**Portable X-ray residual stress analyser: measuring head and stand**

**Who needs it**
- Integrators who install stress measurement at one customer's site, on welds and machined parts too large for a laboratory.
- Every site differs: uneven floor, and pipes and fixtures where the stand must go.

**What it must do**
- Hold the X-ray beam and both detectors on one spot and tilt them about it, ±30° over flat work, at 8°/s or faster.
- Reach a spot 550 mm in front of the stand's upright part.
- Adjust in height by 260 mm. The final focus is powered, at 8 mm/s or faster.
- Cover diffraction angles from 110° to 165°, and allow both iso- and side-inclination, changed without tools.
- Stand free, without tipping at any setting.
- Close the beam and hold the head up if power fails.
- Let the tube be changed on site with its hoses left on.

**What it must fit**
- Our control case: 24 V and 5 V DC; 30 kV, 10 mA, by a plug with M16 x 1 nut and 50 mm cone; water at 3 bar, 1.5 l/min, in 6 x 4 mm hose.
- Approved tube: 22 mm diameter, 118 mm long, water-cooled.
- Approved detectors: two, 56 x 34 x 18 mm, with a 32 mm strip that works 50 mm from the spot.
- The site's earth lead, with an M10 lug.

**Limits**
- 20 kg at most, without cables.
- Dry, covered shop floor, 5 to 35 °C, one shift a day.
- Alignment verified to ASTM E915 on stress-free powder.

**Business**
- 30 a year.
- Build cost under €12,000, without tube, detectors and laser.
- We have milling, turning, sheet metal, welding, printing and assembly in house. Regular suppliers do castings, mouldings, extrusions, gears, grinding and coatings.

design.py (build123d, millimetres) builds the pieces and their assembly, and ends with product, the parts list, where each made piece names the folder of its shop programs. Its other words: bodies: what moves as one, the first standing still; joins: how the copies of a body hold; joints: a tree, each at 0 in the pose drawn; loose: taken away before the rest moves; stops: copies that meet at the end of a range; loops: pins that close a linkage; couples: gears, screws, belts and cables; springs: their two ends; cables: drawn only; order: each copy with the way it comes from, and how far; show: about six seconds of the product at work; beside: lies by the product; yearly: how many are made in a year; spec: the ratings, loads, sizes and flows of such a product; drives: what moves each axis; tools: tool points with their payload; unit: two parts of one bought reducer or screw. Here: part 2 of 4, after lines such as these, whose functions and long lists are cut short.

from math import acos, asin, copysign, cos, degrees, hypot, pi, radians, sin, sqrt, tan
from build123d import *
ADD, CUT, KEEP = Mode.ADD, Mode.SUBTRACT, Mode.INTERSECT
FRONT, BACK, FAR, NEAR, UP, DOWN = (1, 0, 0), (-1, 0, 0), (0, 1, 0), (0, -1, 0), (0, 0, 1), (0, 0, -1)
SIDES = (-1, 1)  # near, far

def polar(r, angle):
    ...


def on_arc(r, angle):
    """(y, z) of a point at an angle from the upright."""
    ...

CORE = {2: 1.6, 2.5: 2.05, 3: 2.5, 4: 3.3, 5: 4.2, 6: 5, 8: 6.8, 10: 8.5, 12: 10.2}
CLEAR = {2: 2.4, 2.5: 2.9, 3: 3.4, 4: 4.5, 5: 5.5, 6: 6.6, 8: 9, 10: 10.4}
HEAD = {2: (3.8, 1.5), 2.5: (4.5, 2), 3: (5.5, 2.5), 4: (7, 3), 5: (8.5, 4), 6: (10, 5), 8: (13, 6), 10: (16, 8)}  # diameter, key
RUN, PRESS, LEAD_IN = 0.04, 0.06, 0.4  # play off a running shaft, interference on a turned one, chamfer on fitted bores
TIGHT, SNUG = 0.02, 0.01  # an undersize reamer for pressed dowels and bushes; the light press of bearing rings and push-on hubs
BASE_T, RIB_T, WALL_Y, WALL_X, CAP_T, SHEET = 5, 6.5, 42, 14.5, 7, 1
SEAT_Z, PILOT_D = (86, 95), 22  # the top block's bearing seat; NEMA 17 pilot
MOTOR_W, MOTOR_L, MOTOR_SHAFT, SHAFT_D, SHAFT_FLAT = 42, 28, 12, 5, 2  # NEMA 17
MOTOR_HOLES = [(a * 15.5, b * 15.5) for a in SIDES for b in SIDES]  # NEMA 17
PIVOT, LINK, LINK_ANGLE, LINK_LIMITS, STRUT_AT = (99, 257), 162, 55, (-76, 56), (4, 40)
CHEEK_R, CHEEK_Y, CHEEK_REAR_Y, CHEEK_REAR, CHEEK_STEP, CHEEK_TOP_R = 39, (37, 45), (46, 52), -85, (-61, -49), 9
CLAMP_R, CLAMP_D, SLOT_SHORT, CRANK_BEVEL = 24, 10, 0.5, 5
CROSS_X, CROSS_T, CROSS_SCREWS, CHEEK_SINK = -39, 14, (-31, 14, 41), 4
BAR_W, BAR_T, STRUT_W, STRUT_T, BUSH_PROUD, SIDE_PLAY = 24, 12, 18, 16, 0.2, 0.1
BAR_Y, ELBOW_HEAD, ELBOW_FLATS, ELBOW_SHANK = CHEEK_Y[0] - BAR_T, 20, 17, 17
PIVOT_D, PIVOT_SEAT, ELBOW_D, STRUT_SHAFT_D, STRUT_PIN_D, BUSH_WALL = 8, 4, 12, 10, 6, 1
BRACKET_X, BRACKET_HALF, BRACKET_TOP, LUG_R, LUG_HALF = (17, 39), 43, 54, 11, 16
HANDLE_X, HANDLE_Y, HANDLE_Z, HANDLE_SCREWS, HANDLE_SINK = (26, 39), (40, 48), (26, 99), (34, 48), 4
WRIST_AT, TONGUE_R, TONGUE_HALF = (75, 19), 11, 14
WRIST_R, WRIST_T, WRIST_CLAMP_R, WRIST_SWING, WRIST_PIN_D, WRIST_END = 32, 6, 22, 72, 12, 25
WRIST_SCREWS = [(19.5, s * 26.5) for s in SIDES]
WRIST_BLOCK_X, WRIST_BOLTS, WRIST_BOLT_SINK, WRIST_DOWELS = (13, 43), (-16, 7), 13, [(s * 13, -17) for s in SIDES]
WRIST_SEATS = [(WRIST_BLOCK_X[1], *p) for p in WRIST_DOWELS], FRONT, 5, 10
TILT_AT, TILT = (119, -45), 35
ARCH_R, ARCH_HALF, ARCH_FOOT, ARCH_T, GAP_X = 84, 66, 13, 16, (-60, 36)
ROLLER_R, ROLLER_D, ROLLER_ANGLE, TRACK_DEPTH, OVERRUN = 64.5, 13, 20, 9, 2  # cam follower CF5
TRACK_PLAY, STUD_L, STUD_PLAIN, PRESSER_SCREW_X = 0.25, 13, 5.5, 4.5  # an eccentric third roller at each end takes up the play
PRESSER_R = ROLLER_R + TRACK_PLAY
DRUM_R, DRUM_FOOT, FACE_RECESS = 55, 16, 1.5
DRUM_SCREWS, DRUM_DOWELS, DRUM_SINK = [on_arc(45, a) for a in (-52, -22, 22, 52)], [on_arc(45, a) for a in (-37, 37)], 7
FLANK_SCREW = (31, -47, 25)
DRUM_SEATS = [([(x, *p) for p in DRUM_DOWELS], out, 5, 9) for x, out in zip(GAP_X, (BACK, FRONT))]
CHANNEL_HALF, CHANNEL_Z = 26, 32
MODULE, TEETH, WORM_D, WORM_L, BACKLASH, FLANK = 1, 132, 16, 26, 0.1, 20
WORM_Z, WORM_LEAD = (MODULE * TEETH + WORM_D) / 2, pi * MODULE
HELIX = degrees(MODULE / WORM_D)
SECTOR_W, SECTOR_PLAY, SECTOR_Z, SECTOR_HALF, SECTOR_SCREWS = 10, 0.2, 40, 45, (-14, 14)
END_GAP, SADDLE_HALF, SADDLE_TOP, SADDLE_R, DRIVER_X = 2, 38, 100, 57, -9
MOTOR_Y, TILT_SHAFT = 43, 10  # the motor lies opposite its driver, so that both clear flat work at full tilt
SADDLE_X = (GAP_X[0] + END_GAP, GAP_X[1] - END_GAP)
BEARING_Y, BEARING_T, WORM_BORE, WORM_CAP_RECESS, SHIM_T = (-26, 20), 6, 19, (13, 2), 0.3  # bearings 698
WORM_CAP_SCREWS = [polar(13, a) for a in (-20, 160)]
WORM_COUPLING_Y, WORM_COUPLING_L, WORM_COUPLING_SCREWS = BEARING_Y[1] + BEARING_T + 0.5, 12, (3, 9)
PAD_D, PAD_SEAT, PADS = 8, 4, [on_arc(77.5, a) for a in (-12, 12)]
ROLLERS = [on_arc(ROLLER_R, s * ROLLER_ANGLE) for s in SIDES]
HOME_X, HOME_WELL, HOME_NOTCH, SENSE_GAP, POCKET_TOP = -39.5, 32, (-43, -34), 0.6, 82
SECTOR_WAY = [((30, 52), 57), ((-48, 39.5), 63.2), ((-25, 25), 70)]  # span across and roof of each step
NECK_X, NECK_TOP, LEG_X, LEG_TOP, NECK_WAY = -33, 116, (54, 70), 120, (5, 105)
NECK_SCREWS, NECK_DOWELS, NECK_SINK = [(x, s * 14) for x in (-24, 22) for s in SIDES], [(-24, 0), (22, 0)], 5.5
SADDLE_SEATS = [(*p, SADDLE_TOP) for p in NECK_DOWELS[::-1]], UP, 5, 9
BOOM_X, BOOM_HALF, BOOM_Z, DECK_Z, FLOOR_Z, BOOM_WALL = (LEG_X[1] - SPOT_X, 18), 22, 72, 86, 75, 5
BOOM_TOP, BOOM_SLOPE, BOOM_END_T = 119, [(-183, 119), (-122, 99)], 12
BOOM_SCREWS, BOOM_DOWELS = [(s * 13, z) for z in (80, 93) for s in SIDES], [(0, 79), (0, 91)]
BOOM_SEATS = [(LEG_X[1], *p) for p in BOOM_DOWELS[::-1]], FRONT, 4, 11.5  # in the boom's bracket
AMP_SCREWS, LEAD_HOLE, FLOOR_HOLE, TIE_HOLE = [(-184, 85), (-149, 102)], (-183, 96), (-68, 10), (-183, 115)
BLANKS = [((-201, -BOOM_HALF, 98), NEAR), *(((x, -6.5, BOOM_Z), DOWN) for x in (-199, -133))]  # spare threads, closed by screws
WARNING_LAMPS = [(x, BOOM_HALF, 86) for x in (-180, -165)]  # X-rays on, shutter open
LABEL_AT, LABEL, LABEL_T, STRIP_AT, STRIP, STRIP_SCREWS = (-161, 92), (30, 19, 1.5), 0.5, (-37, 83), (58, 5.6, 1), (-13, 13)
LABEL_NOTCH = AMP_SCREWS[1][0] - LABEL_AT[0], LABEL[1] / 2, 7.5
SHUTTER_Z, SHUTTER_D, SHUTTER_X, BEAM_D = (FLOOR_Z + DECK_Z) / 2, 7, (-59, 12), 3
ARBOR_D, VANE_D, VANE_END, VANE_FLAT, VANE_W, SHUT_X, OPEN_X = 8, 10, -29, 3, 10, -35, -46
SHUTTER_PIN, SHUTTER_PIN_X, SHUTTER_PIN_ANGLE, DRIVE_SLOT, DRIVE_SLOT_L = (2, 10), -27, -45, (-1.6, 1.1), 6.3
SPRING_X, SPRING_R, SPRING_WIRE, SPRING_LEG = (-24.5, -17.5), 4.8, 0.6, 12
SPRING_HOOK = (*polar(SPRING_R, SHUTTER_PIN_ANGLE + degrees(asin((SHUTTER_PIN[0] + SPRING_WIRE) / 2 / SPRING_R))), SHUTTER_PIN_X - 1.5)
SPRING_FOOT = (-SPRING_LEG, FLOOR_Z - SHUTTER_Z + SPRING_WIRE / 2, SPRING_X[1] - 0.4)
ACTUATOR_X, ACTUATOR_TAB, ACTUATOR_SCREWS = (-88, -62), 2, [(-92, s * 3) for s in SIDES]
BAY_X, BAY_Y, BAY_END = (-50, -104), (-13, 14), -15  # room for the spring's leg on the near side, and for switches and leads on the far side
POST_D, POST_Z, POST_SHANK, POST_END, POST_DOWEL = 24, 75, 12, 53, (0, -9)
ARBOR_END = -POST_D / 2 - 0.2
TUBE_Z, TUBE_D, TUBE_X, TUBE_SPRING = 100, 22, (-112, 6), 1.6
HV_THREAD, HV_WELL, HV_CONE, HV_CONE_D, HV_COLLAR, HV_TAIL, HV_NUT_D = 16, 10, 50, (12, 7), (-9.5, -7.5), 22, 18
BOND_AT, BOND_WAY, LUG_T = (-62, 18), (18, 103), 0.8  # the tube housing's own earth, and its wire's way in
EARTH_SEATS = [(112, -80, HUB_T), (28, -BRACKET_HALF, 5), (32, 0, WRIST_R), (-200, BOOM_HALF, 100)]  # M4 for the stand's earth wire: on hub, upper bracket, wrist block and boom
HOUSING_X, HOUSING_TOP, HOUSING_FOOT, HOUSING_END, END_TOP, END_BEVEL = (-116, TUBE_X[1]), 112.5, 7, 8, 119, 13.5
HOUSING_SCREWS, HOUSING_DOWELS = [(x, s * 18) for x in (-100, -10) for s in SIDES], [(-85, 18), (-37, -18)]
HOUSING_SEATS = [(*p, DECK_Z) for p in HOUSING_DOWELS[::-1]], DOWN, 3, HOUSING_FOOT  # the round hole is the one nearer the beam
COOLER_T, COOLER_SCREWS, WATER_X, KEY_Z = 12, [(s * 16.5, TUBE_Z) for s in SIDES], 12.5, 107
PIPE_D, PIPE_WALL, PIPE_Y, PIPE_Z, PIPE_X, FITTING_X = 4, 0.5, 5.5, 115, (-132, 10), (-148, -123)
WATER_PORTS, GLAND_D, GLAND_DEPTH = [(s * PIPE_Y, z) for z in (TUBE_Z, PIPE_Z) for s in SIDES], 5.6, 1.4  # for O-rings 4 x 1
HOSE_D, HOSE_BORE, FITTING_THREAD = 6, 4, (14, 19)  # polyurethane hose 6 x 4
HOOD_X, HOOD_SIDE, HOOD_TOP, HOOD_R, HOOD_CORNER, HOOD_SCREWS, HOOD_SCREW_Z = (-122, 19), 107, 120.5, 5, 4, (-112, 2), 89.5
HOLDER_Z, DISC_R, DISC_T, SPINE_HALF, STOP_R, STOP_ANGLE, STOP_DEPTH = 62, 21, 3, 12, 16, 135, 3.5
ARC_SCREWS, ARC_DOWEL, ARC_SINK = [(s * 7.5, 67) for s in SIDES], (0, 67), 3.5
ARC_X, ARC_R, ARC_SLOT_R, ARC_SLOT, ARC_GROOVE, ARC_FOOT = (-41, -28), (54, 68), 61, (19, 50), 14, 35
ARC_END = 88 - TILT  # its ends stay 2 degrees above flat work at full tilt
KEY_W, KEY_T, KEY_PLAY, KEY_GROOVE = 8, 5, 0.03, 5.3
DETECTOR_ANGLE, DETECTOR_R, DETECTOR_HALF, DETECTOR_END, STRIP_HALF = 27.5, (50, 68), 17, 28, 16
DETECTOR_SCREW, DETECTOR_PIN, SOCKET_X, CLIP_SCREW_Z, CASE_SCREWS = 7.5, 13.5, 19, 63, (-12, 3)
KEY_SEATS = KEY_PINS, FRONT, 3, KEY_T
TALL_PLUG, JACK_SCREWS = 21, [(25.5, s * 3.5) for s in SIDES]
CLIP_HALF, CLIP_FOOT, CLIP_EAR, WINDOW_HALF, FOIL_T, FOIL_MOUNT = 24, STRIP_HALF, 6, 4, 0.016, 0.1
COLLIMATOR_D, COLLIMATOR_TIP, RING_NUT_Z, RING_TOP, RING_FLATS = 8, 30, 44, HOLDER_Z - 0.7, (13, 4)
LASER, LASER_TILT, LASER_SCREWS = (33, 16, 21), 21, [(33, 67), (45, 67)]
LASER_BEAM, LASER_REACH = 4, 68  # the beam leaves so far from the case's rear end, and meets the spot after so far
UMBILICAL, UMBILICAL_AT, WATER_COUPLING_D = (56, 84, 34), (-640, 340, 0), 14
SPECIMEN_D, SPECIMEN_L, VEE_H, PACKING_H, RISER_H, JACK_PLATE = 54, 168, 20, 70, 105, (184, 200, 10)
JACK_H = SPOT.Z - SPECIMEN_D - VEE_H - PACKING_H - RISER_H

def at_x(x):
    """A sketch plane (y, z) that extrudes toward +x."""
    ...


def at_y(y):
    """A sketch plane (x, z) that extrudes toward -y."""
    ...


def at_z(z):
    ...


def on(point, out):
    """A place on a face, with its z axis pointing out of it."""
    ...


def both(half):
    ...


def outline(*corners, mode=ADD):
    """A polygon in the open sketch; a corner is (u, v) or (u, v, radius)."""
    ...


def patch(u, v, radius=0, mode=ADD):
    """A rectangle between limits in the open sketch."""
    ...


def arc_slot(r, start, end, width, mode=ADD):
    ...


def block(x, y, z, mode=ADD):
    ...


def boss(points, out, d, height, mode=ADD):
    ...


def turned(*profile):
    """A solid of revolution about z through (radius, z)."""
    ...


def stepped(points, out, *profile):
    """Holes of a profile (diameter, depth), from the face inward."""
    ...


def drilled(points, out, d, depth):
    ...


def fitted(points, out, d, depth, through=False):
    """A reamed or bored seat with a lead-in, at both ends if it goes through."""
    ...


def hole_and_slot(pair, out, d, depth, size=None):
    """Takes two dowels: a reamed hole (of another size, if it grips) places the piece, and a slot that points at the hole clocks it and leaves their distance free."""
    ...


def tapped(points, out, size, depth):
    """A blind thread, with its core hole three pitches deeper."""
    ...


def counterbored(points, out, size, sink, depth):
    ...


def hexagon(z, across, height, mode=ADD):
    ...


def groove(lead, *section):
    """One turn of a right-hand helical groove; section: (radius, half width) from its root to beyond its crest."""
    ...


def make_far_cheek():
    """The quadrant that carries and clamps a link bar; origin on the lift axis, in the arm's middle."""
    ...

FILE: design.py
def make_near_cheek():
    with BuildPart() as part:
        add(mirror(make_far_cheek(), Plane.XZ, mode=Mode.PRIVATE))
    return part.part


def make_cross_block():
    with BuildPart() as part:
        with BuildSketch(at_x(-CROSS_T / 2)):
            patch(both(CHEEK_Y[0]), (CROSS_SCREWS[0] - 7, CROSS_SCREWS[-1] + 7))
            patch(both(18), (CROSS_SCREWS[0] + 8, CROSS_SCREWS[-1] - 8), 8, CUT)
        extrude(amount=CROSS_T)
        for s in SIDES:
            tapped([(0, s * CHEEK_Y[0], z) for z in CROSS_SCREWS], (0, s, 0), 5, 11)
    return part.part


def link(width, thickness, bores):
    """A round-ended link along x from its lower pivot, with a seat for a bush at each end."""
    with BuildPart() as part:
        with BuildSketch(at_y(thickness / 2)):
            with Locations((LINK / 2, 0)):
                SlotCenterToCenter(LINK, width)
        extrude(amount=thickness)
        faces = part.edges().group_by(Axis.Y)
        chamfer(faces[0] + faces[-1], 1)
        for x, d in zip((0, LINK), bores):
            fitted([(x, thickness / 2, 0)], FAR, d + 2 * BUSH_WALL - TIGHT, thickness, True)
    return part.part


def make_link_bar():
    with BuildPart() as part:
        add(link(BAR_W, BAR_T, (PIVOT_D, ELBOW_D)))
        drilled([(CLAMP_R, BAR_T / 2, 0)], FAR, CLAMP_D, BAR_T)  # M10
    return part.part


def make_strut():
    """Its bushes stand proud and take the side thrust."""
    return link(STRUT_W, STRUT_T - 2 * BUSH_PROUD, (STRUT_SHAFT_D, STRUT_PIN_D))


def bush(bore, length):
    return turned((bore / 2, -length / 2), (bore / 2 + BUSH_WALL, -length / 2), (bore / 2 + BUSH_WALL, length / 2), (bore / 2, length / 2))


def make_pivot_pin():
    """Origin under its head."""
    r, length = (PIVOT_D - RUN) / 2, BAR_T + SIDE_PLAY + PIVOT_SEAT
    with BuildPart() as part:
        add(turned((0, -length), (r - 0.4, -length), (r, 0.4 - length), (r, 0), (7, 0), (7, 2.5), (6.5, 3), (0, 3)))
        tapped([(0, 0, -length)], DOWN, 4, 10)
    return part.part


def make_elbow_pin():
    """A fitted bolt with an M10 end: its nut clamps the bar between its head and the bracket's ear, and so locks the elbow. Origin under its head."""
    r, head, end = (ELBOW_D - RUN) / 2, ELBOW_HEAD / 2, -ELBOW_SHANK - 15
    with BuildPart() as part:
        add(turned((0, end), (4, end), (5, end + 1), (5, -ELBOW_SHANK), (r - 0.3, -ELBOW_SHANK), (r, 0.3 - ELBOW_SHANK), (r, 0), (head, 0), (head, 3.5), (head - 0.5, 4), (0, 4)))
        for s in SIDES:
            block((s * ELBOW_FLATS / 2, s * ELBOW_FLATS), both(ELBOW_FLATS), (0, 4), CUT)
    return part.part


def make_strut_shaft():
    r, end, (inner, outer) = (STRUT_SHAFT_D - RUN) / 2, (PIVOT_D - RUN) / 2, CHEEK_Y
    half = [(r, inner - 0.3), (r - 0.3, inner), (end, inner), (end, outer - 1.5), (end - 0.5, outer - 1), (0, outer - 1)]
    return turned(*[(x, -z) for x, z in half[::-1]], *half)


def make_strut_spacer():
    length, bore = CHEEK_Y[0] - STRUT_T / 2 - SIDE_PLAY, STRUT_SHAFT_D / 2 + 0.1
    return turned((bore, 0), (6.2, 0), (6.5, 0.3), (6.5, length - 0.3), (6.2, length), (bore, length))


def make_upper_bracket():
    """Origin on the elbow axis."""
    (rear, front), r, ear_in = BRACKET_X, BAR_W / 2, CHEEK_Y[0] + SIDE_PLAY
    tongue, seat = TONGUE_HALF - SIDE_PLAY / 2, HANDLE_Y[0] - SIDE_PLAY / 2
    with BuildPart() as part:
        with BuildSketch(at_y(BRACKET_HALF)):
            Circle(r)
            patch((0, rear), both(r))
        extrude(amount=2 * BRACKET_HALF)
        block((-r, rear), both(ear_in), both(r), CUT)
        with BuildSketch(at_y(LUG_HALF)):
            with Locations(STRUT_AT):
                Circle(LUG_R)
            patch((STRUT_AT[0], rear), (STRUT_AT[1] - LUG_R, STRUT_AT[1] + LUG_R))
        extrude(amount=2 * LUG_HALF)
        block((-r, rear), both(STRUT_T / 2 + SIDE_PLAY), (r, BRACKET_TOP), CUT)
        block(BRACKET_X, both(BRACKET_HALF), (-r, BRACKET_TOP))
        with BuildSketch(at_y(tongue)):
            with Locations(WRIST_AT):
                Circle(TONGUE_R)
            patch((front, WRIST_AT[0]), (WRIST_AT[1] - TONGUE_R, WRIST_AT[1] + TONGUE_R))
        extrude(amount=2 * tongue)
        for s in SIDES:
            block(BRACKET_X, (s * seat, s * BRACKET_HALF), (HANDLE_Z[0], BRACKET_TOP), CUT)
            tapped([(sum(HANDLE_X) / 2, s * seat, z) for z in HANDLE_SCREWS], (0, s, 0), 5, 11)
        drilled([(0, BRACKET_HALF, 0)], FAR, ELBOW_D, 2 * BRACKET_HALF)  # reamed through both ears
        fitted([(STRUT_AT[0], LUG_HALF, STRUT_AT[1])], FAR, STRUT_PIN_D - TIGHT, 2 * LUG_HALF)
        fitted([(WRIST_AT[0], tongue, WRIST_AT[1])], FAR, WRIST_PIN_D, 2 * tongue, True)
        drilled([(WRIST_AT[0] - WRIST_CLAMP_R, tongue, WRIST_AT[1])], FAR, 10.1, 2 * tongue)
        tapped([EARTH_SEATS[1]], NEAR, 4, 6)
    return part.part


def make_handle():
    (inner, outer), (low, top), thickness = HANDLE_Y, HANDLE_Z, HANDLE_X[1] - HANDLE_X[0]
    with BuildPart() as part:
        with BuildSketch(at_x(HANDLE_X[0])):
            outline((-outer, low), (-inner, low, 1.5), (-inner, top - 10, 6.5), (inner, top - 10, 6.5), (inner, low, 1.5), (outer, low), (outer, top, 10), (-outer, top, 10))
        extrude(amount=thickness)
        chamfer(part.edges().group_by(Axis.X)[-1], 1)
        for s in SIDES:
            counterbored([(sum(HANDLE_X) / 2, s * outer, z) for z in HANDLE_SCREWS], (0, s, 0), 5, HANDLE_SINK, outer - inner)
    return part.part


def make_wrist_cheek():
    with BuildPart() as part:
        with BuildSketch(at_y(WRIST_T / 2)):
            Circle(WRIST_R)
            patch((0, WRIST_END), both(WRIST_R))
            patch((WRIST_END, WRIST_R), both(WRIST_R), mode=CUT)
            arc_slot(WRIST_CLAMP_R, 180 - WRIST_SWING + SLOT_SHORT, 180 + WRIST_SWING - SLOT_SHORT, CLEAR[CLAMP_D], CUT)
        extrude(amount=WRIST_T)
        fitted([(0, WRIST_T / 2, 0)], FAR, WRIST_PIN_D, WRIST_T, True)
        drilled([(x, WRIST_T / 2, z) for x, z in WRIST_SCREWS], FAR, CLEAR[5], WRIST_T)
    return part.part


def make_wrist_block():
    rear, front = WRIST_BLOCK_X
    with BuildPart() as part:
        block((rear, WRIST_END), both(TONGUE_HALF), both(WRIST_R))
        block((WRIST_END, front), both(TONGUE_HALF + WRIST_T), both(WRIST_R))
        counterbored([(rear, 0, z) for z in WRIST_BOLTS], BACK, 6, WRIST_BOLT_SINK, front - rear)
        hole_and_slot(*WRIST_SEATS)
        drilled([(rear, 0, PRESSER_R + TILT_AT[1])], BACK, 4.5, front - rear)  # key way to the rear eccentric
        tapped([EARTH_SEATS[2]], UP, 4, 6)
        for s in SIDES:
            tapped([(x, s * TONGUE_HALF, z) for x, z in WRIST_SCREWS], (0, s, 0), 5, 10)
    return part.part


def make_wrist_pin():
    """Longer than the cheeks are wide: its screws and washers seat on its ends and leave the wrist free."""
    r, half = (WRIST_PIN_D - RUN) / 2, TONGUE_HALF + WRIST_T + SIDE_PLAY
    with BuildPart() as part:
        add(turned((0, -half), (r - 0.5, -half), (r, 0.5 - half), (r, half - 0.5), (r - 0.5, half), (0, half)))
        for s in SIDES:
            tapped([(0, 0, s * half)], (0, 0, s), 6, 14)
    return part.part


def make_wrist_washer():
    return turned((CLEAR[6] / 2, 0), (10, 0), (10, 2), (9, 3), (CLEAR[6] / 2, 3))


# ================================================================ tilt stage
def end_plate(way):
    """An arch with the rollers' track in its inner face, which lies at x = 0; way is outward along x."""
    out, outer = (way, 0, 0), way * ARCH_T
    swing = ROLLER_ANGLE + TILT + OVERRUN
    shoulder = sqrt(ARCH_R ** 2 - ARCH_HALF ** 2)
    with BuildPart() as part:
        with BuildSketch(at_x(0)) as arch:
            Circle(ARCH_R)
            patch(both(ARCH_HALF), (ARCH_FOOT, ARCH_R + 1), mode=KEEP)
            fillet(arch.vertices().filter_by_position(Axis.Y, shoulder - 1, shoulder + 1), 8)
        extrude(amount=outer)
        chamfer(part.edges().group_by(Axis.X)[-1 if way > 0 else 0], 1)
        with BuildSketch(at_x(0)):
            arc_slot(ROLLER_R + TRACK_PLAY / 2, 90 - swing, 90 + swing, ROLLER_D + TRACK_PLAY + RUN)
        extrude(amount=way * TRACK_DEPTH, mode=CUT)
        drilled([(outer, 0, PRESSER_R)], out, 4.5, ARCH_T)  # key way to the eccentric
        counterbored([(outer, *p) for p in DRUM_SCREWS], out, 5, DRUM_SINK, ARCH_T)
        fitted([(0, *p) for p in DRUM_DOWELS], (-way, 0, 0), 5 - TIGHT, ARCH_T)
    return part.part


def make_rear_plate():
    with BuildPart() as part:
        add(end_plate(-1))
        drilled([(0, 0, z - TILT_AT[1]) for z in WRIST_BOLTS], FRONT, 6, ARCH_T)  # M6
        fitted([(-ARCH_T, y, z - TILT_AT[1]) for y, z in WRIST_DOWELS], BACK, 5 - TIGHT, ARCH_T)
    return part.part


def make_front_plate():
    with BuildPart() as part:
        add(end_plate(1))
        boss([(ARCH_T, 0, 0)], BACK, 2 * DRUM_R, FACE_RECESS, CUT)
    return part.part


def make_drum():
    with BuildPart() as part:
        with BuildSketch(at_x(GAP_X[0])):
            Circle(DRUM_R)
            patch(both(DRUM_R), (DRUM_FOOT, DRUM_R + 1), mode=KEEP)
            patch(both(CHANNEL_HALF), (0, CHANNEL_Z), 9, CUT)
        extrude(amount=GAP_X[1] - GAP_X[0])
        block(both((SECTOR_W + SECTOR_PLAY) / 2), both(DRUM_R), (SECTOR_Z, DRUM_R), CUT)
        with BuildSketch(at_z(SECTOR_Z)):  # the home switch sees metal over the near half of the tilt and this notch over the far half
            patch(HOME_NOTCH, (0, DRUM_R), 3.5)
        extrude(amount=DRUM_R, mode=CUT)
        for x, out in zip(GAP_X, (BACK, FRONT)):
            tapped([(x, *p) for p in DRUM_SCREWS], out, 5, 12.5)
        for seats in DRUM_SEATS:
            hole_and_slot(*seats)
        drilled([(0, y, SECTOR_Z) for y in SECTOR_SCREWS], UP, CLEAR[4], SECTOR_Z - CHANNEL_Z)
        fitted([(0, 0, SECTOR_Z)], UP, 3 - TIGHT, SECTOR_Z - CHANNEL_Z)
        boss([FLANK_SCREW], NEAR, 6.5, 6, CUT)
        tapped([FLANK_SCREW], NEAR, 3, 5)
    return part.part


def sector_blank():
    tip = MODULE * (TEETH / 2 + 1)
    corner = on_arc(tip, SECTOR_HALF)
    with BuildPart() as part:
        with BuildSketch(at_x(-SECTOR_W / 2)):
            Circle(tip)
            outline((-SECTOR_Z, SECTOR_Z), (SECTOR_Z, SECTOR_Z), (2 * corner[0], 2 * corner[1]), (-2 * corner[0], 2 * corner[1]), mode=KEEP)
        extrude(amount=SECTOR_W)
        tapped([(0, y, SECTOR_Z) for y in SECTOR_SCREWS], DOWN, 4, 10)
        fitted([(0, 0, SECTOR_Z)], DOWN, 3, 8)
    return part.part


def make_worm_sector():
    """A quarter of a helical wheel of 132 teeth, module 1."""
    pitch, base = MODULE * TEETH / 2, MODULE * TEETH / 2 * cos(radians(FLANK))
    involute = lambda r: sqrt((r / base) ** 2 - 1) - acos(base / r)
    half_gap = lambda r: degrees((pi * MODULE + BACKLASH) / 4 / pitch + involute(r) - involute(pitch))
    radii = pitch - 1.25 * MODULE, pitch, pitch + 1.2 * MODULE
    span = SECTOR_W / 2 + 1
    twist = degrees(span * tan(radians(HELIX)) / pitch)
    with BuildPart() as gap:
        for s in SIDES:
            with BuildSketch(at_x(s * span)):
                with BuildLine():
                    flanks = [[polar(r, 90 + s * twist + f * half_gap(r)) for r in radii] for f in SIDES]
                    for flank in flanks:
                        ThreePointArc(*flank)
                    for k in (0, -1):
                        Line(flanks[0][k], flanks[1][k])
                make_face()
        loft(ruled=True)
    count = int(SECTOR_HALF * TEETH / 360 + 0.5)
    with BuildPart() as part:
        add(sector_blank())
        with Locations(*(Rot(360 * k / TEETH, 0, 0) for k in range(-count, count + 1))):
            add(gap.part, mode=CUT)
    return part.part


def worm_gap(r):
    return (WORM_LEAD + BACKLASH) / 4 + (r - WORM_D / 2) * tan(radians(FLANK))


def make_worm():
    """Single start, right hand; origin at its middle, the motor's end toward +z."""
    tip, root, half, end = WORM_D / 2 + MODULE, WORM_D / 2 - 1.25 * MODULE, WORM_L / 2, SHAFT_D / 2
    nose, journal = MOTOR_Y - TILT_SHAFT - 0.5, BEARING_T - 0.1
    seat = lambda at, core: [(tip, half - 2.5), (root - 0.25, half), (5.5, half), (5.5, at), (4, at), (4, at + journal - 0.3), (3.7, at + journal), (core, at + journal)]
    with BuildPart() as part:
        add(turned(*[(r, -z) for r, z in seat(-BEARING_Y[0], 0)[::-1]], *seat(BEARING_Y[1], end), (end, nose - 0.3), (end - 0.3, nose), (0, nose)))
        turn = groove(WORM_LEAD, *((r, worm_gap(r)) for r in (root, tip + 0.3)))
        with Locations(*(Location((0, 0, (k + 0.5) * WORM_LEAD), (0, 0, 180)) for k in range(-6, 5))):
            add(turn, mode=CUT)
        block((SHAFT_FLAT, SHAFT_D), both(SHAFT_D), (WORM_COUPLING_Y + 0.5, nose), CUT)
    return part.part


def make_tilt_carriage():
    half_boss = MOTOR_W / 2 + 1
    with BuildPart() as part:
        with BuildSketch(at_x(SADDLE_X[0])):
            outline((-SADDLE_HALF, 0), (SADDLE_HALF, 0), (SADDLE_HALF, SADDLE_TOP), (-SADDLE_HALF, SADDLE_TOP))
            Circle(SADDLE_R, mode=CUT)
            patch(both(SADDLE_R), (0, 44), mode=CUT)
        extrude(amount=SADDLE_X[1] - SADDLE_X[0])
        chamfer(part.edges().group_by(Axis.Z)[-1], 1)
        block(both(half_boss), (SADDLE_HALF, MOTOR_Y), (WORM_Z - half_boss, WORM_Z + half_boss))
        for span, roof in SECTOR_WAY:
            with BuildSketch():
                patch(both(7), span, 5.5)
            extrude(amount=roof, mode=CUT)
        with BuildSketch():  # lightening pocket
            patch((-31, -15), both(30), 6)
        extrude(amount=POCKET_TOP, mode=CUT)
        fitted([(0, -SADDLE_HALF, WORM_Z)], NEAR, WORM_BORE, SADDLE_HALF + BEARING_Y[1] + BEARING_T)
        fitted([(0, MOTOR_Y, WORM_Z)], FAR, PILOT_D, 2.5)
        drilled([(0, MOTOR_Y, WORM_Z)], FAR, 17, MOTOR_Y)
        tapped([(x, MOTOR_Y, WORM_Z + z) for x, z in MOTOR_HOLES], FAR, 3, 9)
        tapped([(x, -SADDLE_HALF, WORM_Z + z) for x, z in WORM_CAP_SCREWS], NEAR, 3, 8)
        drilled([(0, WORM_COUPLING_Y + WORM_COUPLING_SCREWS[1], SADDLE_TOP)], UP, 3.2, SADDLE_TOP - WORM_Z)  # key way to the coupling
        for x, out in zip(SADDLE_X, (BACK, FRONT)):
            stepped([(x, *p) for p in ROLLERS], out, (5.1, 0), (5.1, STUD_PLAIN), (5, STUD_PLAIN), (5, STUD_L + 1.5), (CORE[5], STUD_L + 1.5), (CORE[5], STUD_L + 4))  # M5
            fitted([(x, 0, PRESSER_R)], out, 5, STUD_L + 1)
            stepped([(x - out[0] * PRESSER_SCREW_X, 0, SADDLE_TOP)], UP, (5.5, 0), (5.5, 24), (4, 24), (4, SADDLE_TOP - PRESSER_R))  # M4, locks the eccentric
            fitted([(x, *p) for p in PADS], out, PAD_D, PAD_SEAT)
        tapped([(*p, SADDLE_TOP) for p in NECK_SCREWS], UP, 5, 11)
        hole_and_slot(*SADDLE_SEATS)
        stepped([(HOME_X, 0, SADDLE_TOP)], UP, (12, 0), (12, HOME_WELL), (5, HOME_WELL), (5, SADDLE_TOP - DRUM_R))  # M5 x 0.5
    return part.part


def make_worm_cap():
    """Holds the near bearing's outer ring, through a shim that is picked to take out the end float; origin on its outer face."""
    r, length = (WORM_BORE - RUN) / 2, SADDLE_HALF + BEARING_Y[0] - BEARING_T - SHIM_T
    with BuildPart() as part:
        add(turned((0, 0), (r - 0.4, 0), (r, -0.4), (r, 0.4 - length), (r - 0.4, -length), (0, -length)))
        drilled([(0, 0, -length)], DOWN, *WORM_CAP_RECESS)
    return part.part


def make_thrust_pad():
    r, top = (PAD_D + PRESS) / 2, END_GAP - SIDE_PLAY
    return turned((0, -PAD_SEAT), (r - 0.5, -PAD_SEAT), (r, 0.5 - PAD_SEAT), (r, top - 0.3), (r - 0.3, top), (0, top))


def make_roller_stud():
    with BuildPart() as part:
        add(turned((0, -STUD_L), (2.5, -STUD_L), (2.5, 0), (4.85, 0), (4.85, 0.45), (4, 0.45), (4, 9.55), (4.85, 9.55), (4.85, 10), (0, 10)))
        hexagon(7, 3, 3, CUT)
    return part.part


def make_roller():
    return turned((4.02, 0.5), (ROLLER_D / 2, 0.5), (ROLLER_D / 2, 9.5), (4.02, 9.5))


def make_boom_bracket():
    with BuildPart() as part:
        with BuildSketch(at_y(BOOM_HALF)):
            outline((NECK_X, SADDLE_TOP), (LEG_X[0], SADDLE_TOP, 5.5), (LEG_X[0], BOOM_Z), (LEG_X[1], BOOM_Z), (LEG_X[1], LEG_TOP, 2), (LEG_X[0] - 8, LEG_TOP, 4),
                    (LEG_X[0] - 12, NECK_TOP, 9), (NECK_X, NECK_TOP, 3))
        extrude(amount=2 * BOOM_HALF)
        faces = part.edges().group_by(Axis.Y)
        chamfer(faces[0] + faces[-1], 1)
        drilled([(NECK_WAY[0], BOOM_HALF, NECK_WAY[1])], FAR, 5, 2 * BOOM_HALF)  # for the tilt motor's lead
        counterbored([(*p, NECK_TOP) for p in NECK_SCREWS], UP, 5, NECK_SINK, NECK_TOP - SADDLE_TOP)
        fitted([(*p, SADDLE_TOP) for p in NECK_DOWELS], DOWN, 5 - TIGHT, NECK_TOP - SADDLE_TOP)
        drilled([(SADDLE_X[1] - PRESSER_SCREW_X, 0, NECK_TOP)], UP, 3.4, NECK_TOP - SADDLE_TOP)  # key way to the front eccentric's set screw
        counterbored([(LEG_X[0] - 4, *p) for p in BOOM_SCREWS], BACK, 5, NECK_SINK + 4, LEG_X[1] - LEG_X[0] + 4)
        hole_and_slot(*BOOM_SEATS)
        drilled(BOOM_SEATS[0][:1], FRONT, 4, LEG_X[1] - LEG_X[0])  # the round one is reamed through
    return part.part


# ================================================================ boom and head
def make_boom():
    (rear, tip), inner, step = BOOM_X, BOOM_HALF - BOOM_WALL, BOOM_SLOPE[-1][0]
    with BuildPart() as part:
        with BuildSketch(at_y(BOOM_HALF)):
            outline((rear, BOOM_Z), (tip, BOOM_Z), (tip, DECK_Z), (step - 0.5, DECK_Z), (step - 0.5, BOOM_SLOPE[-1][1]), (*BOOM_SLOPE[0], 20), (rear, BOOM_TOP))
        extrude(amount=2 * BOOM_HALF)
        fillet(part.edges().filter_by(Axis.Z).group_by(Axis.X)[-1], 15)
        with BuildSketch(at_z(FLOOR_Z)):  # cable channel and the shutter drive's pocket
            patch((rear + BOOM_END_T, step), both(inner), 6.5)
            patch((step - 9, BAY_END), both(6.3))
            patch((BAY_X[0], BAY_END), BAY_Y, 3.5)
            patch((BAY_X[1], BAY_END), (0, BAY_Y[1]), 3.5)
        extrude(amount=BOOM_TOP, mode=CUT)
        block((rear, step), both(inner), (104, BOOM_TOP), CUT)
        block((step - 9, step), both(inner), (DECK_Z, BOOM_TOP), CUT)
        tapped([(rear, *p) for p in BOOM_SCREWS], BACK, 5, BOOM_END_T)
        fitted([(rear, *p) for p in BOOM_DOWELS], BACK, 4 - TIGHT, BOOM_END_T)
        fitted([(0, 0, DECK_Z)], UP, POST_D, DECK_Z - POST_Z)
        drilled([(0, 0, DECK_Z)], UP, POST_SHANK + 0.5, DECK_Z - BOOM_Z)
        drilled([(*POST_DOWEL, POST_Z)], UP, 3 + TIGHT, POST_Z - BOOM_Z)  # reamed
        drilled([(tip, 0, SHUTTER_Z)], FRONT, ARBOR_D + 0.5, tip - BAY_END)
        drilled([(x, BOOM_HALF, SHUTTER_Z) for x in (SHUT_X, OPEN_X)], FAR, 5, BOOM_HALF - BAY_Y[1])  # M5 x 0.5
        drilled(WARNING_LAMPS, FAR, 6, BOOM_WALL)  # M6 x 0.75
        drilled([(TIE_HOLE[0], BOOM_HALF, TIE_HOLE[1])], FAR, 3.2, 2 * BOOM_HALF)  # for the tie that takes the pull of hoses and cables
        for at, out in BLANKS:
            tapped([at], out, 3, 4.8)
        tapped([EARTH_SEATS[3]], FAR, 4, 6)
        tapped([(*p, DECK_Z) for p in HOUSING_SCREWS], UP, 3, 7)
        fitted([(*p, DECK_Z) for p in HOUSING_DOWELS], UP, 3 - TIGHT, DECK_Z - BOOM_Z)
        fitted([(*polar(STOP_R, STOP_ANGLE), BOOM_Z)], DOWN, 3 - TIGHT, DECK_Z - BOOM_Z)
        drilled([(*p, FLOOR_Z) for p in ACTUATOR_SCREWS], UP, 2, FLOOR_Z - BOOM_Z)
        drilled([(x, -BOOM_HALF, z) for x, z in AMP_SCREWS], NEAR, CLEAR[3], BOOM_WALL)
        drilled([(LEAD_HOLE[0], -BOOM_HALF, LEAD_HOLE[1])], NEAR, 6, BOOM_WALL)
        drilled([(*FLOOR_HOLE, FLOOR_Z)], UP, 5, FLOOR_Z - BOOM_Z)  # for the laser head's lead
        tapped([(STRIP_AT[0] + x, -BOOM_HALF, STRIP_AT[1]) for x in STRIP_SCREWS], NEAR, 2, 5)
    return part.part


def end_outline():
    """The section of the tube housing's ends and of the cooling cap, under the hood."""
    outline((-BOOM_HALF, DECK_Z), (BOOM_HALF, DECK_Z), (BOOM_HALF, END_TOP - END_BEVEL), (BOOM_HALF - END_BEVEL, END_TOP), (END_BEVEL - BOOM_HALF, END_TOP), (-BOOM_HALF, END_TOP - END_BEVEL))


def make_tube_housing():
    rear, front = HOUSING_X
    with BuildPart() as part:
        for x in (rear, front - HOUSING_END):
            with BuildSketch(at_x(x)):
                end_outline()
            extrude(amount=HOUSING_END)
        block(HOUSING_X, both(BOOM_HALF), (DECK_Z, DECK_Z + HOUSING_FOOT))
        with BuildSketch(at_z(DECK_Z)):
            patch((rear + HOUSING_END, front - HOUSING_END), both(BOOM_HALF - 4.5))
            for s in SIDES:
                patch((rear + HOUSING_END, front - HOUSING_END), (s * 14, s * 2 * BOOM_HALF), 3.5, CUT)
        extrude(amount=HOUSING_TOP - DECK_Z)
        with BuildSketch(at_x(rear)):
            end_outline()
        extrude(amount=front - rear, mode=KEEP)
        fitted([(front, 0, TUBE_Z)], FRONT, TUBE_D, front - TUBE_X[0] + TUBE_SPRING)
        drilled([(rear, 0, TUBE_Z)], BACK, HV_THREAD + 0.5, HOUSING_END)
        drilled([(*BOND_AT, DECK_Z)], DOWN, 4, HOUSING_FOOT)  # M4
        drilled([(rear, *BOND_WAY)], BACK, 5, HOUSING_END + 1)
        drilled([(0, 0, DECK_Z)], DOWN, 6, 6)  # beam window
        for x, out in ((rear, BACK), (front, FRONT)):
            drilled([(x, s * PIPE_Y, PIPE_Z) for s in SIDES], out, PIPE_D + 0.1, HOUSING_END)
        drilled([(front, *p) for p in COOLER_SCREWS], FRONT, 3, HOUSING_END)
        drilled([(*p, DECK_Z) for p in HOUSING_SCREWS], DOWN, CLEAR[3], HOUSING_FOOT)
        hole_and_slot(*HOUSING_SEATS)
        for s in SIDES:
            tapped([(x, s * BOOM_HALF, HOOD_SCREW_Z) for x in HOOD_SCREWS], (0, s, 0), 2.5, 6)
    return part.part


def make_cooling_cap():
    """Leads the water from one pipe down into the anode, and from the anode up to the other. A wave spring holds the tube against it;
    it pulls off its four O-rings when the tube is changed, and the hoses stay on."""
    rear, bore = HOUSING_X[1], PIPE_D + 0.1
    with BuildPart() as part:
        with BuildSketch(at_x(rear)):
            end_outline()
        extrude(amount=COOLER_T)
        counterbored([(rear + COOLER_T, *p) for p in COOLER_SCREWS], FRONT, 3, 3.5, COOLER_T)
        stepped([(WATER_X, s * PIPE_Y, DECK_Z) for s in SIDES], DOWN, (5, 0), (5, 5.5), (CORE[5], 5.5), (CORE[5], PIPE_Z + 1 - DECK_Z), (0.2, PIPE_Z + 2.2 - DECK_Z))
        stepped([(rear, *p) for p in WATER_PORTS], BACK, (GLAND_D + 0.6, 0), (GLAND_D, 0.3), (GLAND_D, GLAND_DEPTH), (bore, GLAND_DEPTH), (bore, WATER_X - rear))
        drilled([(rear, 0, KEY_Z)], BACK, 2.1, 3)  # clocks the tube's window
    return part.part


def make_water_pipe():
    return ring(PIPE_D - 2 * PIPE_WALL, PIPE_D, PIPE_X[1] - PIPE_X[0])


def make_hose_fitting():
    """A socket that is soldered on the pipe, an M8 x 0.75 thread and a barbed nipple; origin at its mouth on the pipe."""
    length, depth, cup, nipple, (start, end) = FITTING_X[1] - FITTING_X[0], FITTING_X[1] - PIPE_X[0], (PIPE_D + 0.1) / 2, HOSE_BORE / 2, FITTING_THREAD
    with BuildPart() as part:
        add(turned((cup, 0), (4, 0), (4, 6), (3.2, 6), (3.2, start), (4, start), (4, end), (nipple, end), (nipple, end + 2), (nipple + 0.4, end + 2.5), (nipple - 0.1, length),
                   (0, length), (0, depth), (cup, depth)))
        hexagon(start - 4, 9, 4)
        drilled([(0, 0, length)], UP, PIPE_D - 2 * PIPE_WALL, length)
    return part.part


def make_hose_nut():
    """Squeezes the hose on the barb; the fitting's origin."""
    length, start = FITTING_X[1] - FITTING_X[0], FITTING_THREAD[0] + 1
    return turned((4, start), (4.8, start), (4.8, length - 0.8), (4, length), (HOSE_D / 2, length), (HOSE_D / 2, length - 2), (4, length - 3.5))


def make_water_coupling():
    """The self-sealing plug at a hose's other end; origin where the hose enters."""
    r = WATER_COUPLING_D / 2
    return turned((0, -40), (3.4, -40), (4, -39.4), (4, -31), (3.2, -31), (3.2, -28), (5, -28), (5, -22), (r, -22), (r, -10), (5, -10), (5, 0), (0, 0))

def make_xray_tube():
    """Along x; the water-cooled anode with its two stubs and key pin is at the front, the high-voltage well at the rear, and the window looks down."""
    (rear, front), stub = TUBE_X, PIPE_X[1] - TUBE_X[1]
    with BuildPart() as part:
        boss([(rear, 0, TUBE_Z)], FRONT, TUBE_D - 2 * RUN, front - rear)
        chamfer(part.edges().sort_by(Axis.X)[0], 1)
        boss([(front, s * PIPE_Y, TUBE_Z) for s in SIDES], FRONT, PIPE_D, stub)
        chamfer(part.edges().group_by(Axis.X)[-1], 0.3)
        boss([(front, 0, KEY_Z)], FRONT, 2, 2)
        boss([(front - 1, 0, TUBE_Z)], BACK, 16, 3.2, CUT)  # the water chamber on the target's back
        drilled([(front + stub, s * PIPE_Y, TUBE_Z) for s in SIDES], FRONT, PIPE_D - 2 * PIPE_WALL, stub + 1)
        stepped([(rear, 0, TUBE_Z)], BACK, (HV_THREAD, 0), (HV_THREAD, HV_WELL), (HV_CONE_D[0], HV_WELL), (HV_CONE_D[1], HV_WELL + HV_CONE))
        drilled([(0, 0, TUBE_Z - TUBE_D / 2)], DOWN, 5, 1.5)
    return part.part


def make_hv_plug():
    """Its greased insulating cone fills the tube's well; origin on the tube's end."""
    (root, tip), (low, high), nose = (d / 2 for d in HV_CONE_D), HV_COLLAR, -HV_WELL - HV_CONE
    return turned((0, nose), (tip, nose), (root, -HV_WELL), (root, low), (7.3, low), (7.3, high), (root, high), (root, HV_TAIL), (0, HV_TAIL))


def make_hv_nut():
    """Turns freely on the plug and presses its collar; the plug's origin."""
    bore, r, head = HV_CONE_D[0] / 2 + 0.05, HV_THREAD / 2, HV_NUT_D / 2
    return turned((bore, HV_COLLAR[1]), (r - 0.6, HV_COLLAR[1]), (r, HV_COLLAR[1] + 0.6), (r, 11), (head, 11), (head, 17.5), (head - 0.5, 18), (bore, 18))


def make_warning_lamp():
    """M6 x 0.75; origin under its bezel."""
    return turned((0, -12), (3, -12), (3, 0), (4.5, 0), (4.5, 2), (3.5, 2), (3.5, 8, 3), (0, 8))


def make_earth_lug():
    """An M4 ring terminal; its barrel points along +y."""
    with BuildPart() as part:
        add(ring(4.3, 7.5, LUG_T))
        block(both(1.8), (3, 6), (0, LUG_T))
        block(both(1.8), (5, 11), (0, 3.6))
    return part.part


def make_wire_grommet():
    """A flanged rubber sleeve that grips its 5 mm hole; origin on the wall's outside."""
    return turned((1.55, 1), (3.5, 1), (3.5, 0), (2.6, 0), (2.6, -HOUSING_END), (1.55, -HOUSING_END))


def make_tube_hood():
    def section(inset):
        side, top, k = BOOM_HALF + SHEET - inset, HOOD_TOP - inset, inset * tan(pi / 8)
        flat, r = BOOM_HALF + SHEET - (HOOD_TOP - HOOD_SIDE) - k, HOOD_R + SHEET - inset
        return (-side, DECK_Z), (-side, HOOD_SIDE - k, r), (-flat, top, r), (flat, top, r), (side, HOOD_SIDE - k, r), (side, DECK_Z)

    with BuildPart() as part:
        with BuildSketch(at_x(HOOD_X[0])):
            outline(*section(0), *section(SHEET)[::-1])
        extrude(amount=HOOD_X[1] - HOOD_X[0])
        fillet(part.edges().filter_by(Axis.Y).group_by(Axis.Z)[0].group_by(Axis.X)[0], HOOD_CORNER)
        for s in SIDES:
            drilled([(x, s * (BOOM_HALF + SHEET), HOOD_SCREW_Z) for x in HOOD_SCREWS], (0, s, 0), CLEAR[2.5], SHEET)
    return part.part


def make_warning_plate():
    with BuildPart() as part:
        with BuildSketch():
            RectangleRounded(*LABEL)
            with Locations(LABEL_NOTCH[:2]):
                Circle(LABEL_NOTCH[2] / 2, mode=CUT)
        extrude(amount=LABEL_T)
    return part.part


def make_side_strip():
    with BuildPart() as part:
        with BuildSketch():
            RectangleRounded(*STRIP)
            with Locations(*((x, 0) for x in STRIP_SCREWS)):
                Circle(CLEAR[2] / 2, mode=CUT)
        extrude(amount=SHEET)
    return part.part


def make_laser_amplifier():
    inner = BOOM_WALL - BOOM_HALF
    with BuildPart() as part:
        with BuildSketch(at_y(inner + 7)):
            outline((-187, 80), (-145, 80), (-145, 105.5), (-177, 105.5), (-177, 91), (-187, 91))
        extrude(amount=7)
        drilled([(x, inner, z) for x, z in AMP_SCREWS], NEAR, 3, 6)
    return part.part


def grommet(hole, wall, lead):
    """Origin on the wall's outside."""
    r, bore = hole / 2, lead / 2 + 0.05
    return turned((bore, 1), (1.5 * r, 1), (1.5 * r, 0), (r, 0), (r, -wall), (1.2 * r, -wall), (r, -wall - 1.5), (bore, -wall - 1.5))


def make_grommet():
    return grommet(6, BOOM_WALL, 4)


def make_floor_grommet():
    return grommet(5, FLOOR_Z - BOOM_Z, 2)


def make_swivel_post():
    """Shields the beam, carries the shutter bar, and is the detector holder's pivot; M10 x 1 below, M5 for the collimator.
    It slips into the boom, where a dowel clocks it and the holder's disc spring draws it down."""
    r, shank, neck = (POST_D - RUN) / 2, (POST_SHANK - RUN) / 2, HOLDER_Z + 0.5
    with BuildPart() as part:
        add(turned((0, POST_END), (4.3, POST_END), (5, POST_END + 0.7), (5, neck - 2), (4.3, neck - 2), (4.3, neck), (shank - 0.3, neck), (shank, neck + 0.3), (shank, POST_Z),
                   (r - 0.5, POST_Z), (r, POST_Z + 0.5), (r, DECK_Z - 0.1), (0, DECK_Z - 0.1)))
        tapped([(0, 0, POST_END)], DOWN, 5, 9)
        drilled([(0, 0, DECK_Z)], UP, BEAM_D, DECK_Z - POST_END)
        drilled([(POST_D, 0, SHUTTER_Z)], FRONT, SHUTTER_D, 2 * POST_D)
        drilled([(*POST_DOWEL, DECK_Z)], UP, 3 - TIGHT, DECK_Z - POST_Z)
    return part.part


def make_shutter_bar():
    """Along z, origin on the beam; shut as it stands. Its pin stops on the boom's floor when shut and under the tube housing when open;
    a flat turns to one of the two switches at each end, and the motor's shaft floats in its slot."""
    r, arbor, vane, (rear, front) = SHUTTER_D / 2 - RUN, ARBOR_D / 2, VANE_D / 2, SHUTTER_X
    with BuildPart() as part:
        add(turned((0, rear), (vane - 0.3, rear), (vane, rear + 0.3), (vane, VANE_END - 0.3), (vane - 0.3, VANE_END), (arbor, VANE_END), (arbor, ARBOR_END), (r, ARBOR_END),
                   (r, front - 0.3), (r - 0.3, front), (0, front)))
        block(both(VANE_D), DRIVE_SLOT, (rear, rear + DRIVE_SLOT_L), CUT)
        block(both(VANE_D), (-VANE_D, -VANE_FLAT), (SHUT_X - VANE_W / 2, SHUT_X + VANE_W / 2), CUT)
        block((VANE_FLAT, VANE_D), both(VANE_D), (OPEN_X - VANE_W / 2, OPEN_X + VANE_W / 2), CUT)
        drilled([(r, 0, 0)], FRONT, BEAM_D, SHUTTER_D)
        with Locations(Rot(0, 0, SHUTTER_PIN_ANGLE)):
            drilled([(vane, 0, SHUTTER_PIN_X)], FRONT, SHUTTER_PIN[0] - TIGHT, VANE_D)
    return part.part


def make_shutter_spring():
    """One leg lies on the bar's pin and the other on the boom's floor; the bar's origin."""
    (rear, front), root, sleeve = SPRING_X, Vector(0, -SPRING_R, SPRING_FOOT[2]), SPRING_WIRE + 0.1
    with BuildPart() as part:
        with Locations((0, 0, rear)):
            add(ring(2 * SPRING_R - sleeve, 2 * SPRING_R + sleeve, front - rear))
        boss([SPRING_HOOK], UP, SPRING_WIRE, rear - SPRING_HOOK[2])
        with BuildSketch(Plane(root, z_dir=Vector(SPRING_FOOT) - root)):
            Circle(SPRING_WIRE / 2)
        extrude(amount=SPRING_LEG)
    return part.part


def make_shutter_drive():
    """An N20 gear motor on its foot."""
    with BuildPart() as part:
        block(ACTUATOR_X, both(6), (FLOOR_Z, SHUTTER_Z + 5))
        block((ACTUATOR_X[0] - 8, ACTUATOR_X[0]), both(6), (FLOOR_Z, FLOOR_Z + ACTUATOR_TAB))
        stepped([(ACTUATOR_X[1], 0, SHUTTER_Z)], FRONT, (3 + RUN, 0), (3 + RUN, 3), (8, 3), (8, 9))
        drilled([(*p, FLOOR_Z + ACTUATOR_TAB) for p in ACTUATOR_SCREWS], UP, CLEAR[2], ACTUATOR_TAB)
    return part.part


def make_shutter_shaft():
    """Origin on the drive's face."""
    with BuildPart() as part:
        add(turned((0, -8.95), (3.9, -8.95), (3.9, -3.05), (1.49, -3.05), (1.49, 8.7), (1.2, 9), (0, 9)))
        block(both(2), (1, 2), (1, 9), CUT)
    return part.part


def make_ring_nut():
    """M10 x 1; sets the disc spring that holds the detector holder against the boom, and is then locked."""
    with BuildPart() as part:
        add(turned((4.5, RING_NUT_Z), (7, RING_NUT_Z), (7.5, RING_NUT_Z + 0.5), (7.5, RING_TOP - 0.3), (7.2, RING_TOP), (5, RING_TOP), (5, RING_TOP - 11), (4.5, RING_TOP - 11)))
        for s in SIDES:
            block((s * RING_FLATS[0] / 2, s * RING_FLATS[0]), both(RING_FLATS[0]), (RING_NUT_Z, RING_NUT_Z + RING_FLATS[1]), CUT)
    return part.part


def make_collimator():
    r, top = COLLIMATOR_D / 2, POST_END + 7
    return turned((1, COLLIMATOR_TIP), (2.2, COLLIMATOR_TIP), (r, COLLIMATOR_TIP + 4), (r, POST_END), (1.95, POST_END), (1.95, POST_END + 2), (2.5, POST_END + 2),
                  (2.5, top - 0.5), (2, top), (1.25, top), (1.25, COLLIMATOR_TIP + 12), (1, COLLIMATOR_TIP + 11.85))


def make_detector_arc():
    """The detectors' keys slide along its grooves to the diffraction angle of the material; the inner ends are the setting for steel."""
    with BuildPart() as part:
        with BuildSketch(at_x(ARC_X[0])) as arc:
            Circle(ARC_R[1])
            Circle(ARC_R[0], mode=CUT)
            outline((0, 0), on_arc(200, ARC_END), on_arc(200, -ARC_END), mode=KEEP)
            patch(both(ARC_R[1]), (0, ARC_FOOT), mode=CUT)
            patch(both(SPINE_HALF), (HOLDER_Z, BOOM_Z - 0.3))
            fillet(arc.vertices().filter_by_position(Axis.Y, HOLDER_Z, ARC_R[1] - 0.5), 3.5)
            for s in SIDES:
                arc_slot(ARC_SLOT_R, *(90 + s * a for a in ARC_SLOT), 3.2, CUT)
        extrude(amount=ARC_X[1] - ARC_X[0])
        with BuildSketch(at_x(ARC_X[1])):
            for s in SIDES:
                arc_slot(ARC_SLOT_R, 90 + s * ARC_GROOVE, 90 + s * (ARC_END + 5), KEY_W)
        extrude(amount=-KEY_GROOVE, mode=CUT)
        counterbored([(ARC_X[0], *p) for p in ARC_SCREWS], BACK, 3, ARC_SINK, ARC_X[1] - ARC_X[0])
        fitted([(ARC_X[1], *ARC_DOWEL)], FRONT, 3, ARC_X[1] - ARC_X[0])
    return part.part


def make_detector_key():
    """Pinned on a detector's end, it keeps the detector aimed at the spot"""
    with BuildPart() as part:
        with BuildSketch(at_x(-DETECTOR_END)):
            arc_slot(ARC_SLOT_R, 90 - DETECTOR_PIN, 90 + DETECTOR_PIN, KEY_W - KEY_PLAY)
        extrude(amount=-KEY_T)
        hole_and_slot(*KEY_SEATS, size=3 - TIGHT)
        drilled([(-DETECTOR_END, *on_arc(ARC_SLOT_R, s * DETECTOR_SCREW)) for s in SIDES], FRONT, CLEAR[3], KEY_T)
    return part.part


def make_detector_holder():
    with BuildPart() as part:
        with BuildSketch(at_z(HOLDER_Z)):
            outline((ARC_X[1], -SPINE_HALF), (18, -SPINE_HALF), (18, LASER[1] / 2, 3.5), (50, LASER[1] / 2), (50, SPINE_HALF), (ARC_X[1], SPINE_HALF))
        extrude(amount=BOOM_Z - HOLDER_Z)
        boss([(0, 0, BOOM_Z)], DOWN, 2 * DISC_R, DISC_T)
        with BuildSketch(at_z(BOOM_Z)):
            arc_slot(STOP_R, STOP_ANGLE - 90, STOP_ANGLE, 3.1)
        extrude(amount=-STOP_DEPTH, mode=CUT)
        fitted([(0, 0, BOOM_Z)], UP, POST_SHANK, BOOM_Z - HOLDER_Z)
        tapped([(ARC_X[1], *p) for p in ARC_SCREWS], BACK, 3, 8)
        fitted([(ARC_X[1], *ARC_DOWEL)], BACK, 3 - TIGHT, 8)
        for (x, z), d in zip(LASER_SCREWS, (CLEAR[3], 4)):  # the wider hole lets the laser be aimed
            drilled([(x, SPINE_HALF, z)], FAR, d, SPINE_HALF - LASER[1] / 2)
    return part.part


def make_detector():
    """Upright over the spot, which is its origin."""
    face, back = DETECTOR_R
    with BuildPart() as part:
        block(both(DETECTOR_END), both(DETECTOR_HALF), DETECTOR_R)
        chamfer(part.edges().filter_by(Axis.X), 1)
        block(both(WINDOW_HALF), both(STRIP_HALF), (face, face + 1), CUT)  # the strip's window
        drilled([(-DETECTOR_END, *on_arc(ARC_SLOT_R, s * a)) for s in SIDES for a in (DETECTOR_SCREW, DETECTOR_PIN)], BACK, 3, 7)
        for s in SIDES:
            drilled([(0, s * DETECTOR_HALF, CLIP_SCREW_Z)], (0, s, 0), 2, 5)
        drilled([(SOCKET_X, 0, back)], UP, 8, 6)
        drilled([(x, 0, back) for x in CASE_SCREWS], UP, 3, 5)
        drilled([(*p, back) for p in JACK_SCREWS], UP, 2, 5)
    return part.part


def plug(height, width):
    with BuildPart() as part:
        with BuildSketch():
            RectangleRounded(18, width, 2)
        extrude(amount=height)
        boss([(0, 0, 0)], DOWN, 8, 5.5)
    return part.part


def make_tall_plug():
    with BuildPart() as part:
        add(plug(TALL_PLUG, 12))
        drilled([(SOCKET_X - x, y, TALL_PLUG) for x, y in JACK_SCREWS], UP, CLEAR[2], TALL_PLUG)
    return part.part


def make_low_plug():
    """Passes under the boom when the holder is turned"""
    return plug(9, 10)


def make_filter_clip():
    """Holds the K-beta foil before a detector's window; the detector's origin."""
    face, side, edge = DETECTOR_R[0], DETECTOR_HALF, CLIP_SCREW_Z - 1
    with BuildPart() as part:
        with BuildSketch(at_x(-CLIP_HALF)):
            outline((-CLIP_FOOT, face - SHEET), (side + SHEET, face - SHEET, 2 * SHEET), (side + SHEET, edge), (side, edge), (side, face, SHEET), (-CLIP_FOOT, face))
        extrude(amount=2 * CLIP_HALF)
        boss([(0, side, edge)], FAR, 2 * CLIP_EAR, SHEET)
        block(both(WINDOW_HALF), both(CLIP_FOOT), (face - SHEET, face), CUT)
        drilled([(0, side + SHEET, CLIP_SCREW_Z)], FAR, CLEAR[2], SHEET)
    return part.part


def make_filter_foil():
    """Passes half of the chromium K-alpha line and stops the K-beta; a strip of tape holds it on each side of the window."""
    clip = DETECTOR_R[0] - SHEET
    with BuildPart() as part:
        block(both(WINDOW_HALF + 3), both(CLIP_FOOT), (clip - FOIL_MOUNT, clip))
        block(both(WINDOW_HALF), both(CLIP_FOOT), (clip - FOIL_MOUNT + FOIL_T, clip), CUT)
    return part.part


def make_thumb_screw():
    """M3; origin under its head."""
    return turned((0, -18), (1.1, -18), (1.5, -17.6), (1.5, 0), (3.2, 0), (3.2, 3), (4, 3), (4, 10.5), (3.5, 11), (0, 11))


def make_laser_sensor():
    """Leans about the spot, which is its origin: its beam meets the X-ray beam there, however the holder is turned."""
    (length, width, height), lean = LASER, Rot(0, LASER_TILT, 0)
    along, up = (-LASER_BEAM, length - LASER_BEAM), (LASER_REACH, LASER_REACH + height)
    inset = lambda span, by: (span[0] + by, span[1] - by)
    side = Plane(lean * at_y(-width / 2).location)
    with BuildPart() as part:
        with BuildSketch(side):
            patch(along, up, 1.5)
        extrude(amount=-width)
        with BuildSketch(side):  # the seam of its side cover
            patch(inset(along, 0.8), inset(up, 0.8), 1)
            patch(inset(along, 1.1), inset(up, 1.1), 0.7, CUT)
        extrude(amount=-0.3, mode=CUT)
        with BuildSketch(Plane(lean * at_z(LASER_REACH).location)):  # the windows of emitter and receiver
            Circle(2)
            patch((along[1] - 14, along[1] - 3), both(4), 1)
        extrude(amount=0.5, mode=CUT)
        drilled([(x, width / 2, z) for x, z in LASER_SCREWS], FAR, 3, 7)
    return part.part


def make_umbilical():
    """The low-voltage connector that mates with the control case; origin under the middle of its cable face."""
    with BuildPart() as part:
        with BuildSketch(at_x(-UMBILICAL[0])):
            patch(both(UMBILICAL[1] / 2), (0, UMBILICAL[2]), 5)
        extrude(amount=UMBILICAL[0])
        with BuildSketch(at_x(-UMBILICAL[0])):
            patch(both(UMBILICAL[1] / 2 - 4), (4, UMBILICAL[2] - 4), 3)
        extrude(amount=12, mode=CUT)
    return part.part


# ================================================================ specimen and its support
def make_specimen():
    r, half = SPECIMEN_D / 2, SPECIMEN_L / 2
    return turned((r - 3, -half), (r, -half), (r, -5), (r + 0.4, 0), (r, 5), (r, half), (r - 3, half))


def make_vee_block():
    with BuildPart() as part:
        block(both(25), both(20), (0, VEE_H + 3))
        boss([(-25, 0, VEE_H + SPECIMEN_D / 2)], FRONT, SPECIMEN_D, 50, CUT)
        block(both(6), both(20), (VEE_H - 1, VEE_H + 3), CUT)
    return part.part


def make_packing_block():
    with BuildPart() as part:
        block(both(48), both(50), (0, PACKING_H))
    return part.part


def make_riser_block():
    with BuildPart() as part:
        with BuildSketch():
            RectangleRounded(66, 90, 4)
        extrude(amount=RISER_H)
    return part.part


def make_scissor_jack():
    (length, width, plate), middle, knee, foot, rise = JACK_PLATE, JACK_H / 2, 98, 37, JACK_H / 2 - 18
    with BuildPart() as part:
        for z in (0, JACK_H - plate):
            with BuildSketch(at_z(z)) as deck:
                Rectangle(length, width)
                chamfer(deck.vertices(), 15)
            extrude(amount=plate)
        for x in range(-66, 67, 22):
            block((x - 0.5, x + 0.5), both(width), (JACK_H - 0.6, JACK_H), CUT)
        drilled([(a * 72, b * 45, JACK_H) for a in SIDES for b in SIDES], UP, 6, plate)
        for s in SIDES:
            block((s * knee - 8, s * knee + 8), both(84), (middle - 8, middle + 8))
            for t in SIDES:
                block((s * foot - 8, s * foot + 8), both(84), (middle + t * rise - 8.5, middle + t * rise + 8.5))
            for y in (-84, 90):
                with BuildSketch(at_y(y)):
                    for t in SIDES:
                        SlotCenterPoint((s * (knee + foot) / 2, middle + t * (rise - 2) / 2), (s * knee, middle), 15)
                extrude(amount=6)
            pins = [(s * knee, middle), (s * foot, middle + rise - 2), (s * foot, middle - rise + 2)]
            for y, out in ((-90, NEAR), (90, FAR)):
                boss([(x, y, z) for x, z in pins], out, 16, 2)
                boss([(x, y, z) for x, z in pins], out, 7, 5)
            boss([(0, s * 75, plate)], UP, 15, JACK_H - 2 * plate)
            block(both(15), (s * 75 - 12, s * 75 + 12), (plate, plate + 9))
        boss([(-knee, 0, middle)], FRONT, 11, 2 * knee + 24)
        with Locations(on((knee + 16, 0, middle), FRONT)):
            add(turned((0, 0), (10, 0), (10, 5), (34, 5), (34, 0), (43, 0, 3), (43, 13, 3), (34, 13), (34, 9), (0, 9)))
    return part.part


# ================================================================ standard parts
def cap_screw(size, length):
    d, key = HEAD[size]
    tip = 0.12 * min(size, 5)
    with BuildPart() as part:
        add(turned((0, -length), (size / 2 - tip, -length), (size / 2, tip - length), (size / 2, 0), (d / 2, 0), (d / 2, 0.9 * size), (d / 2 - 0.09 * size, size), (0, size)))
        hexagon(0.45 * size, key, size, CUT)
    return part.part
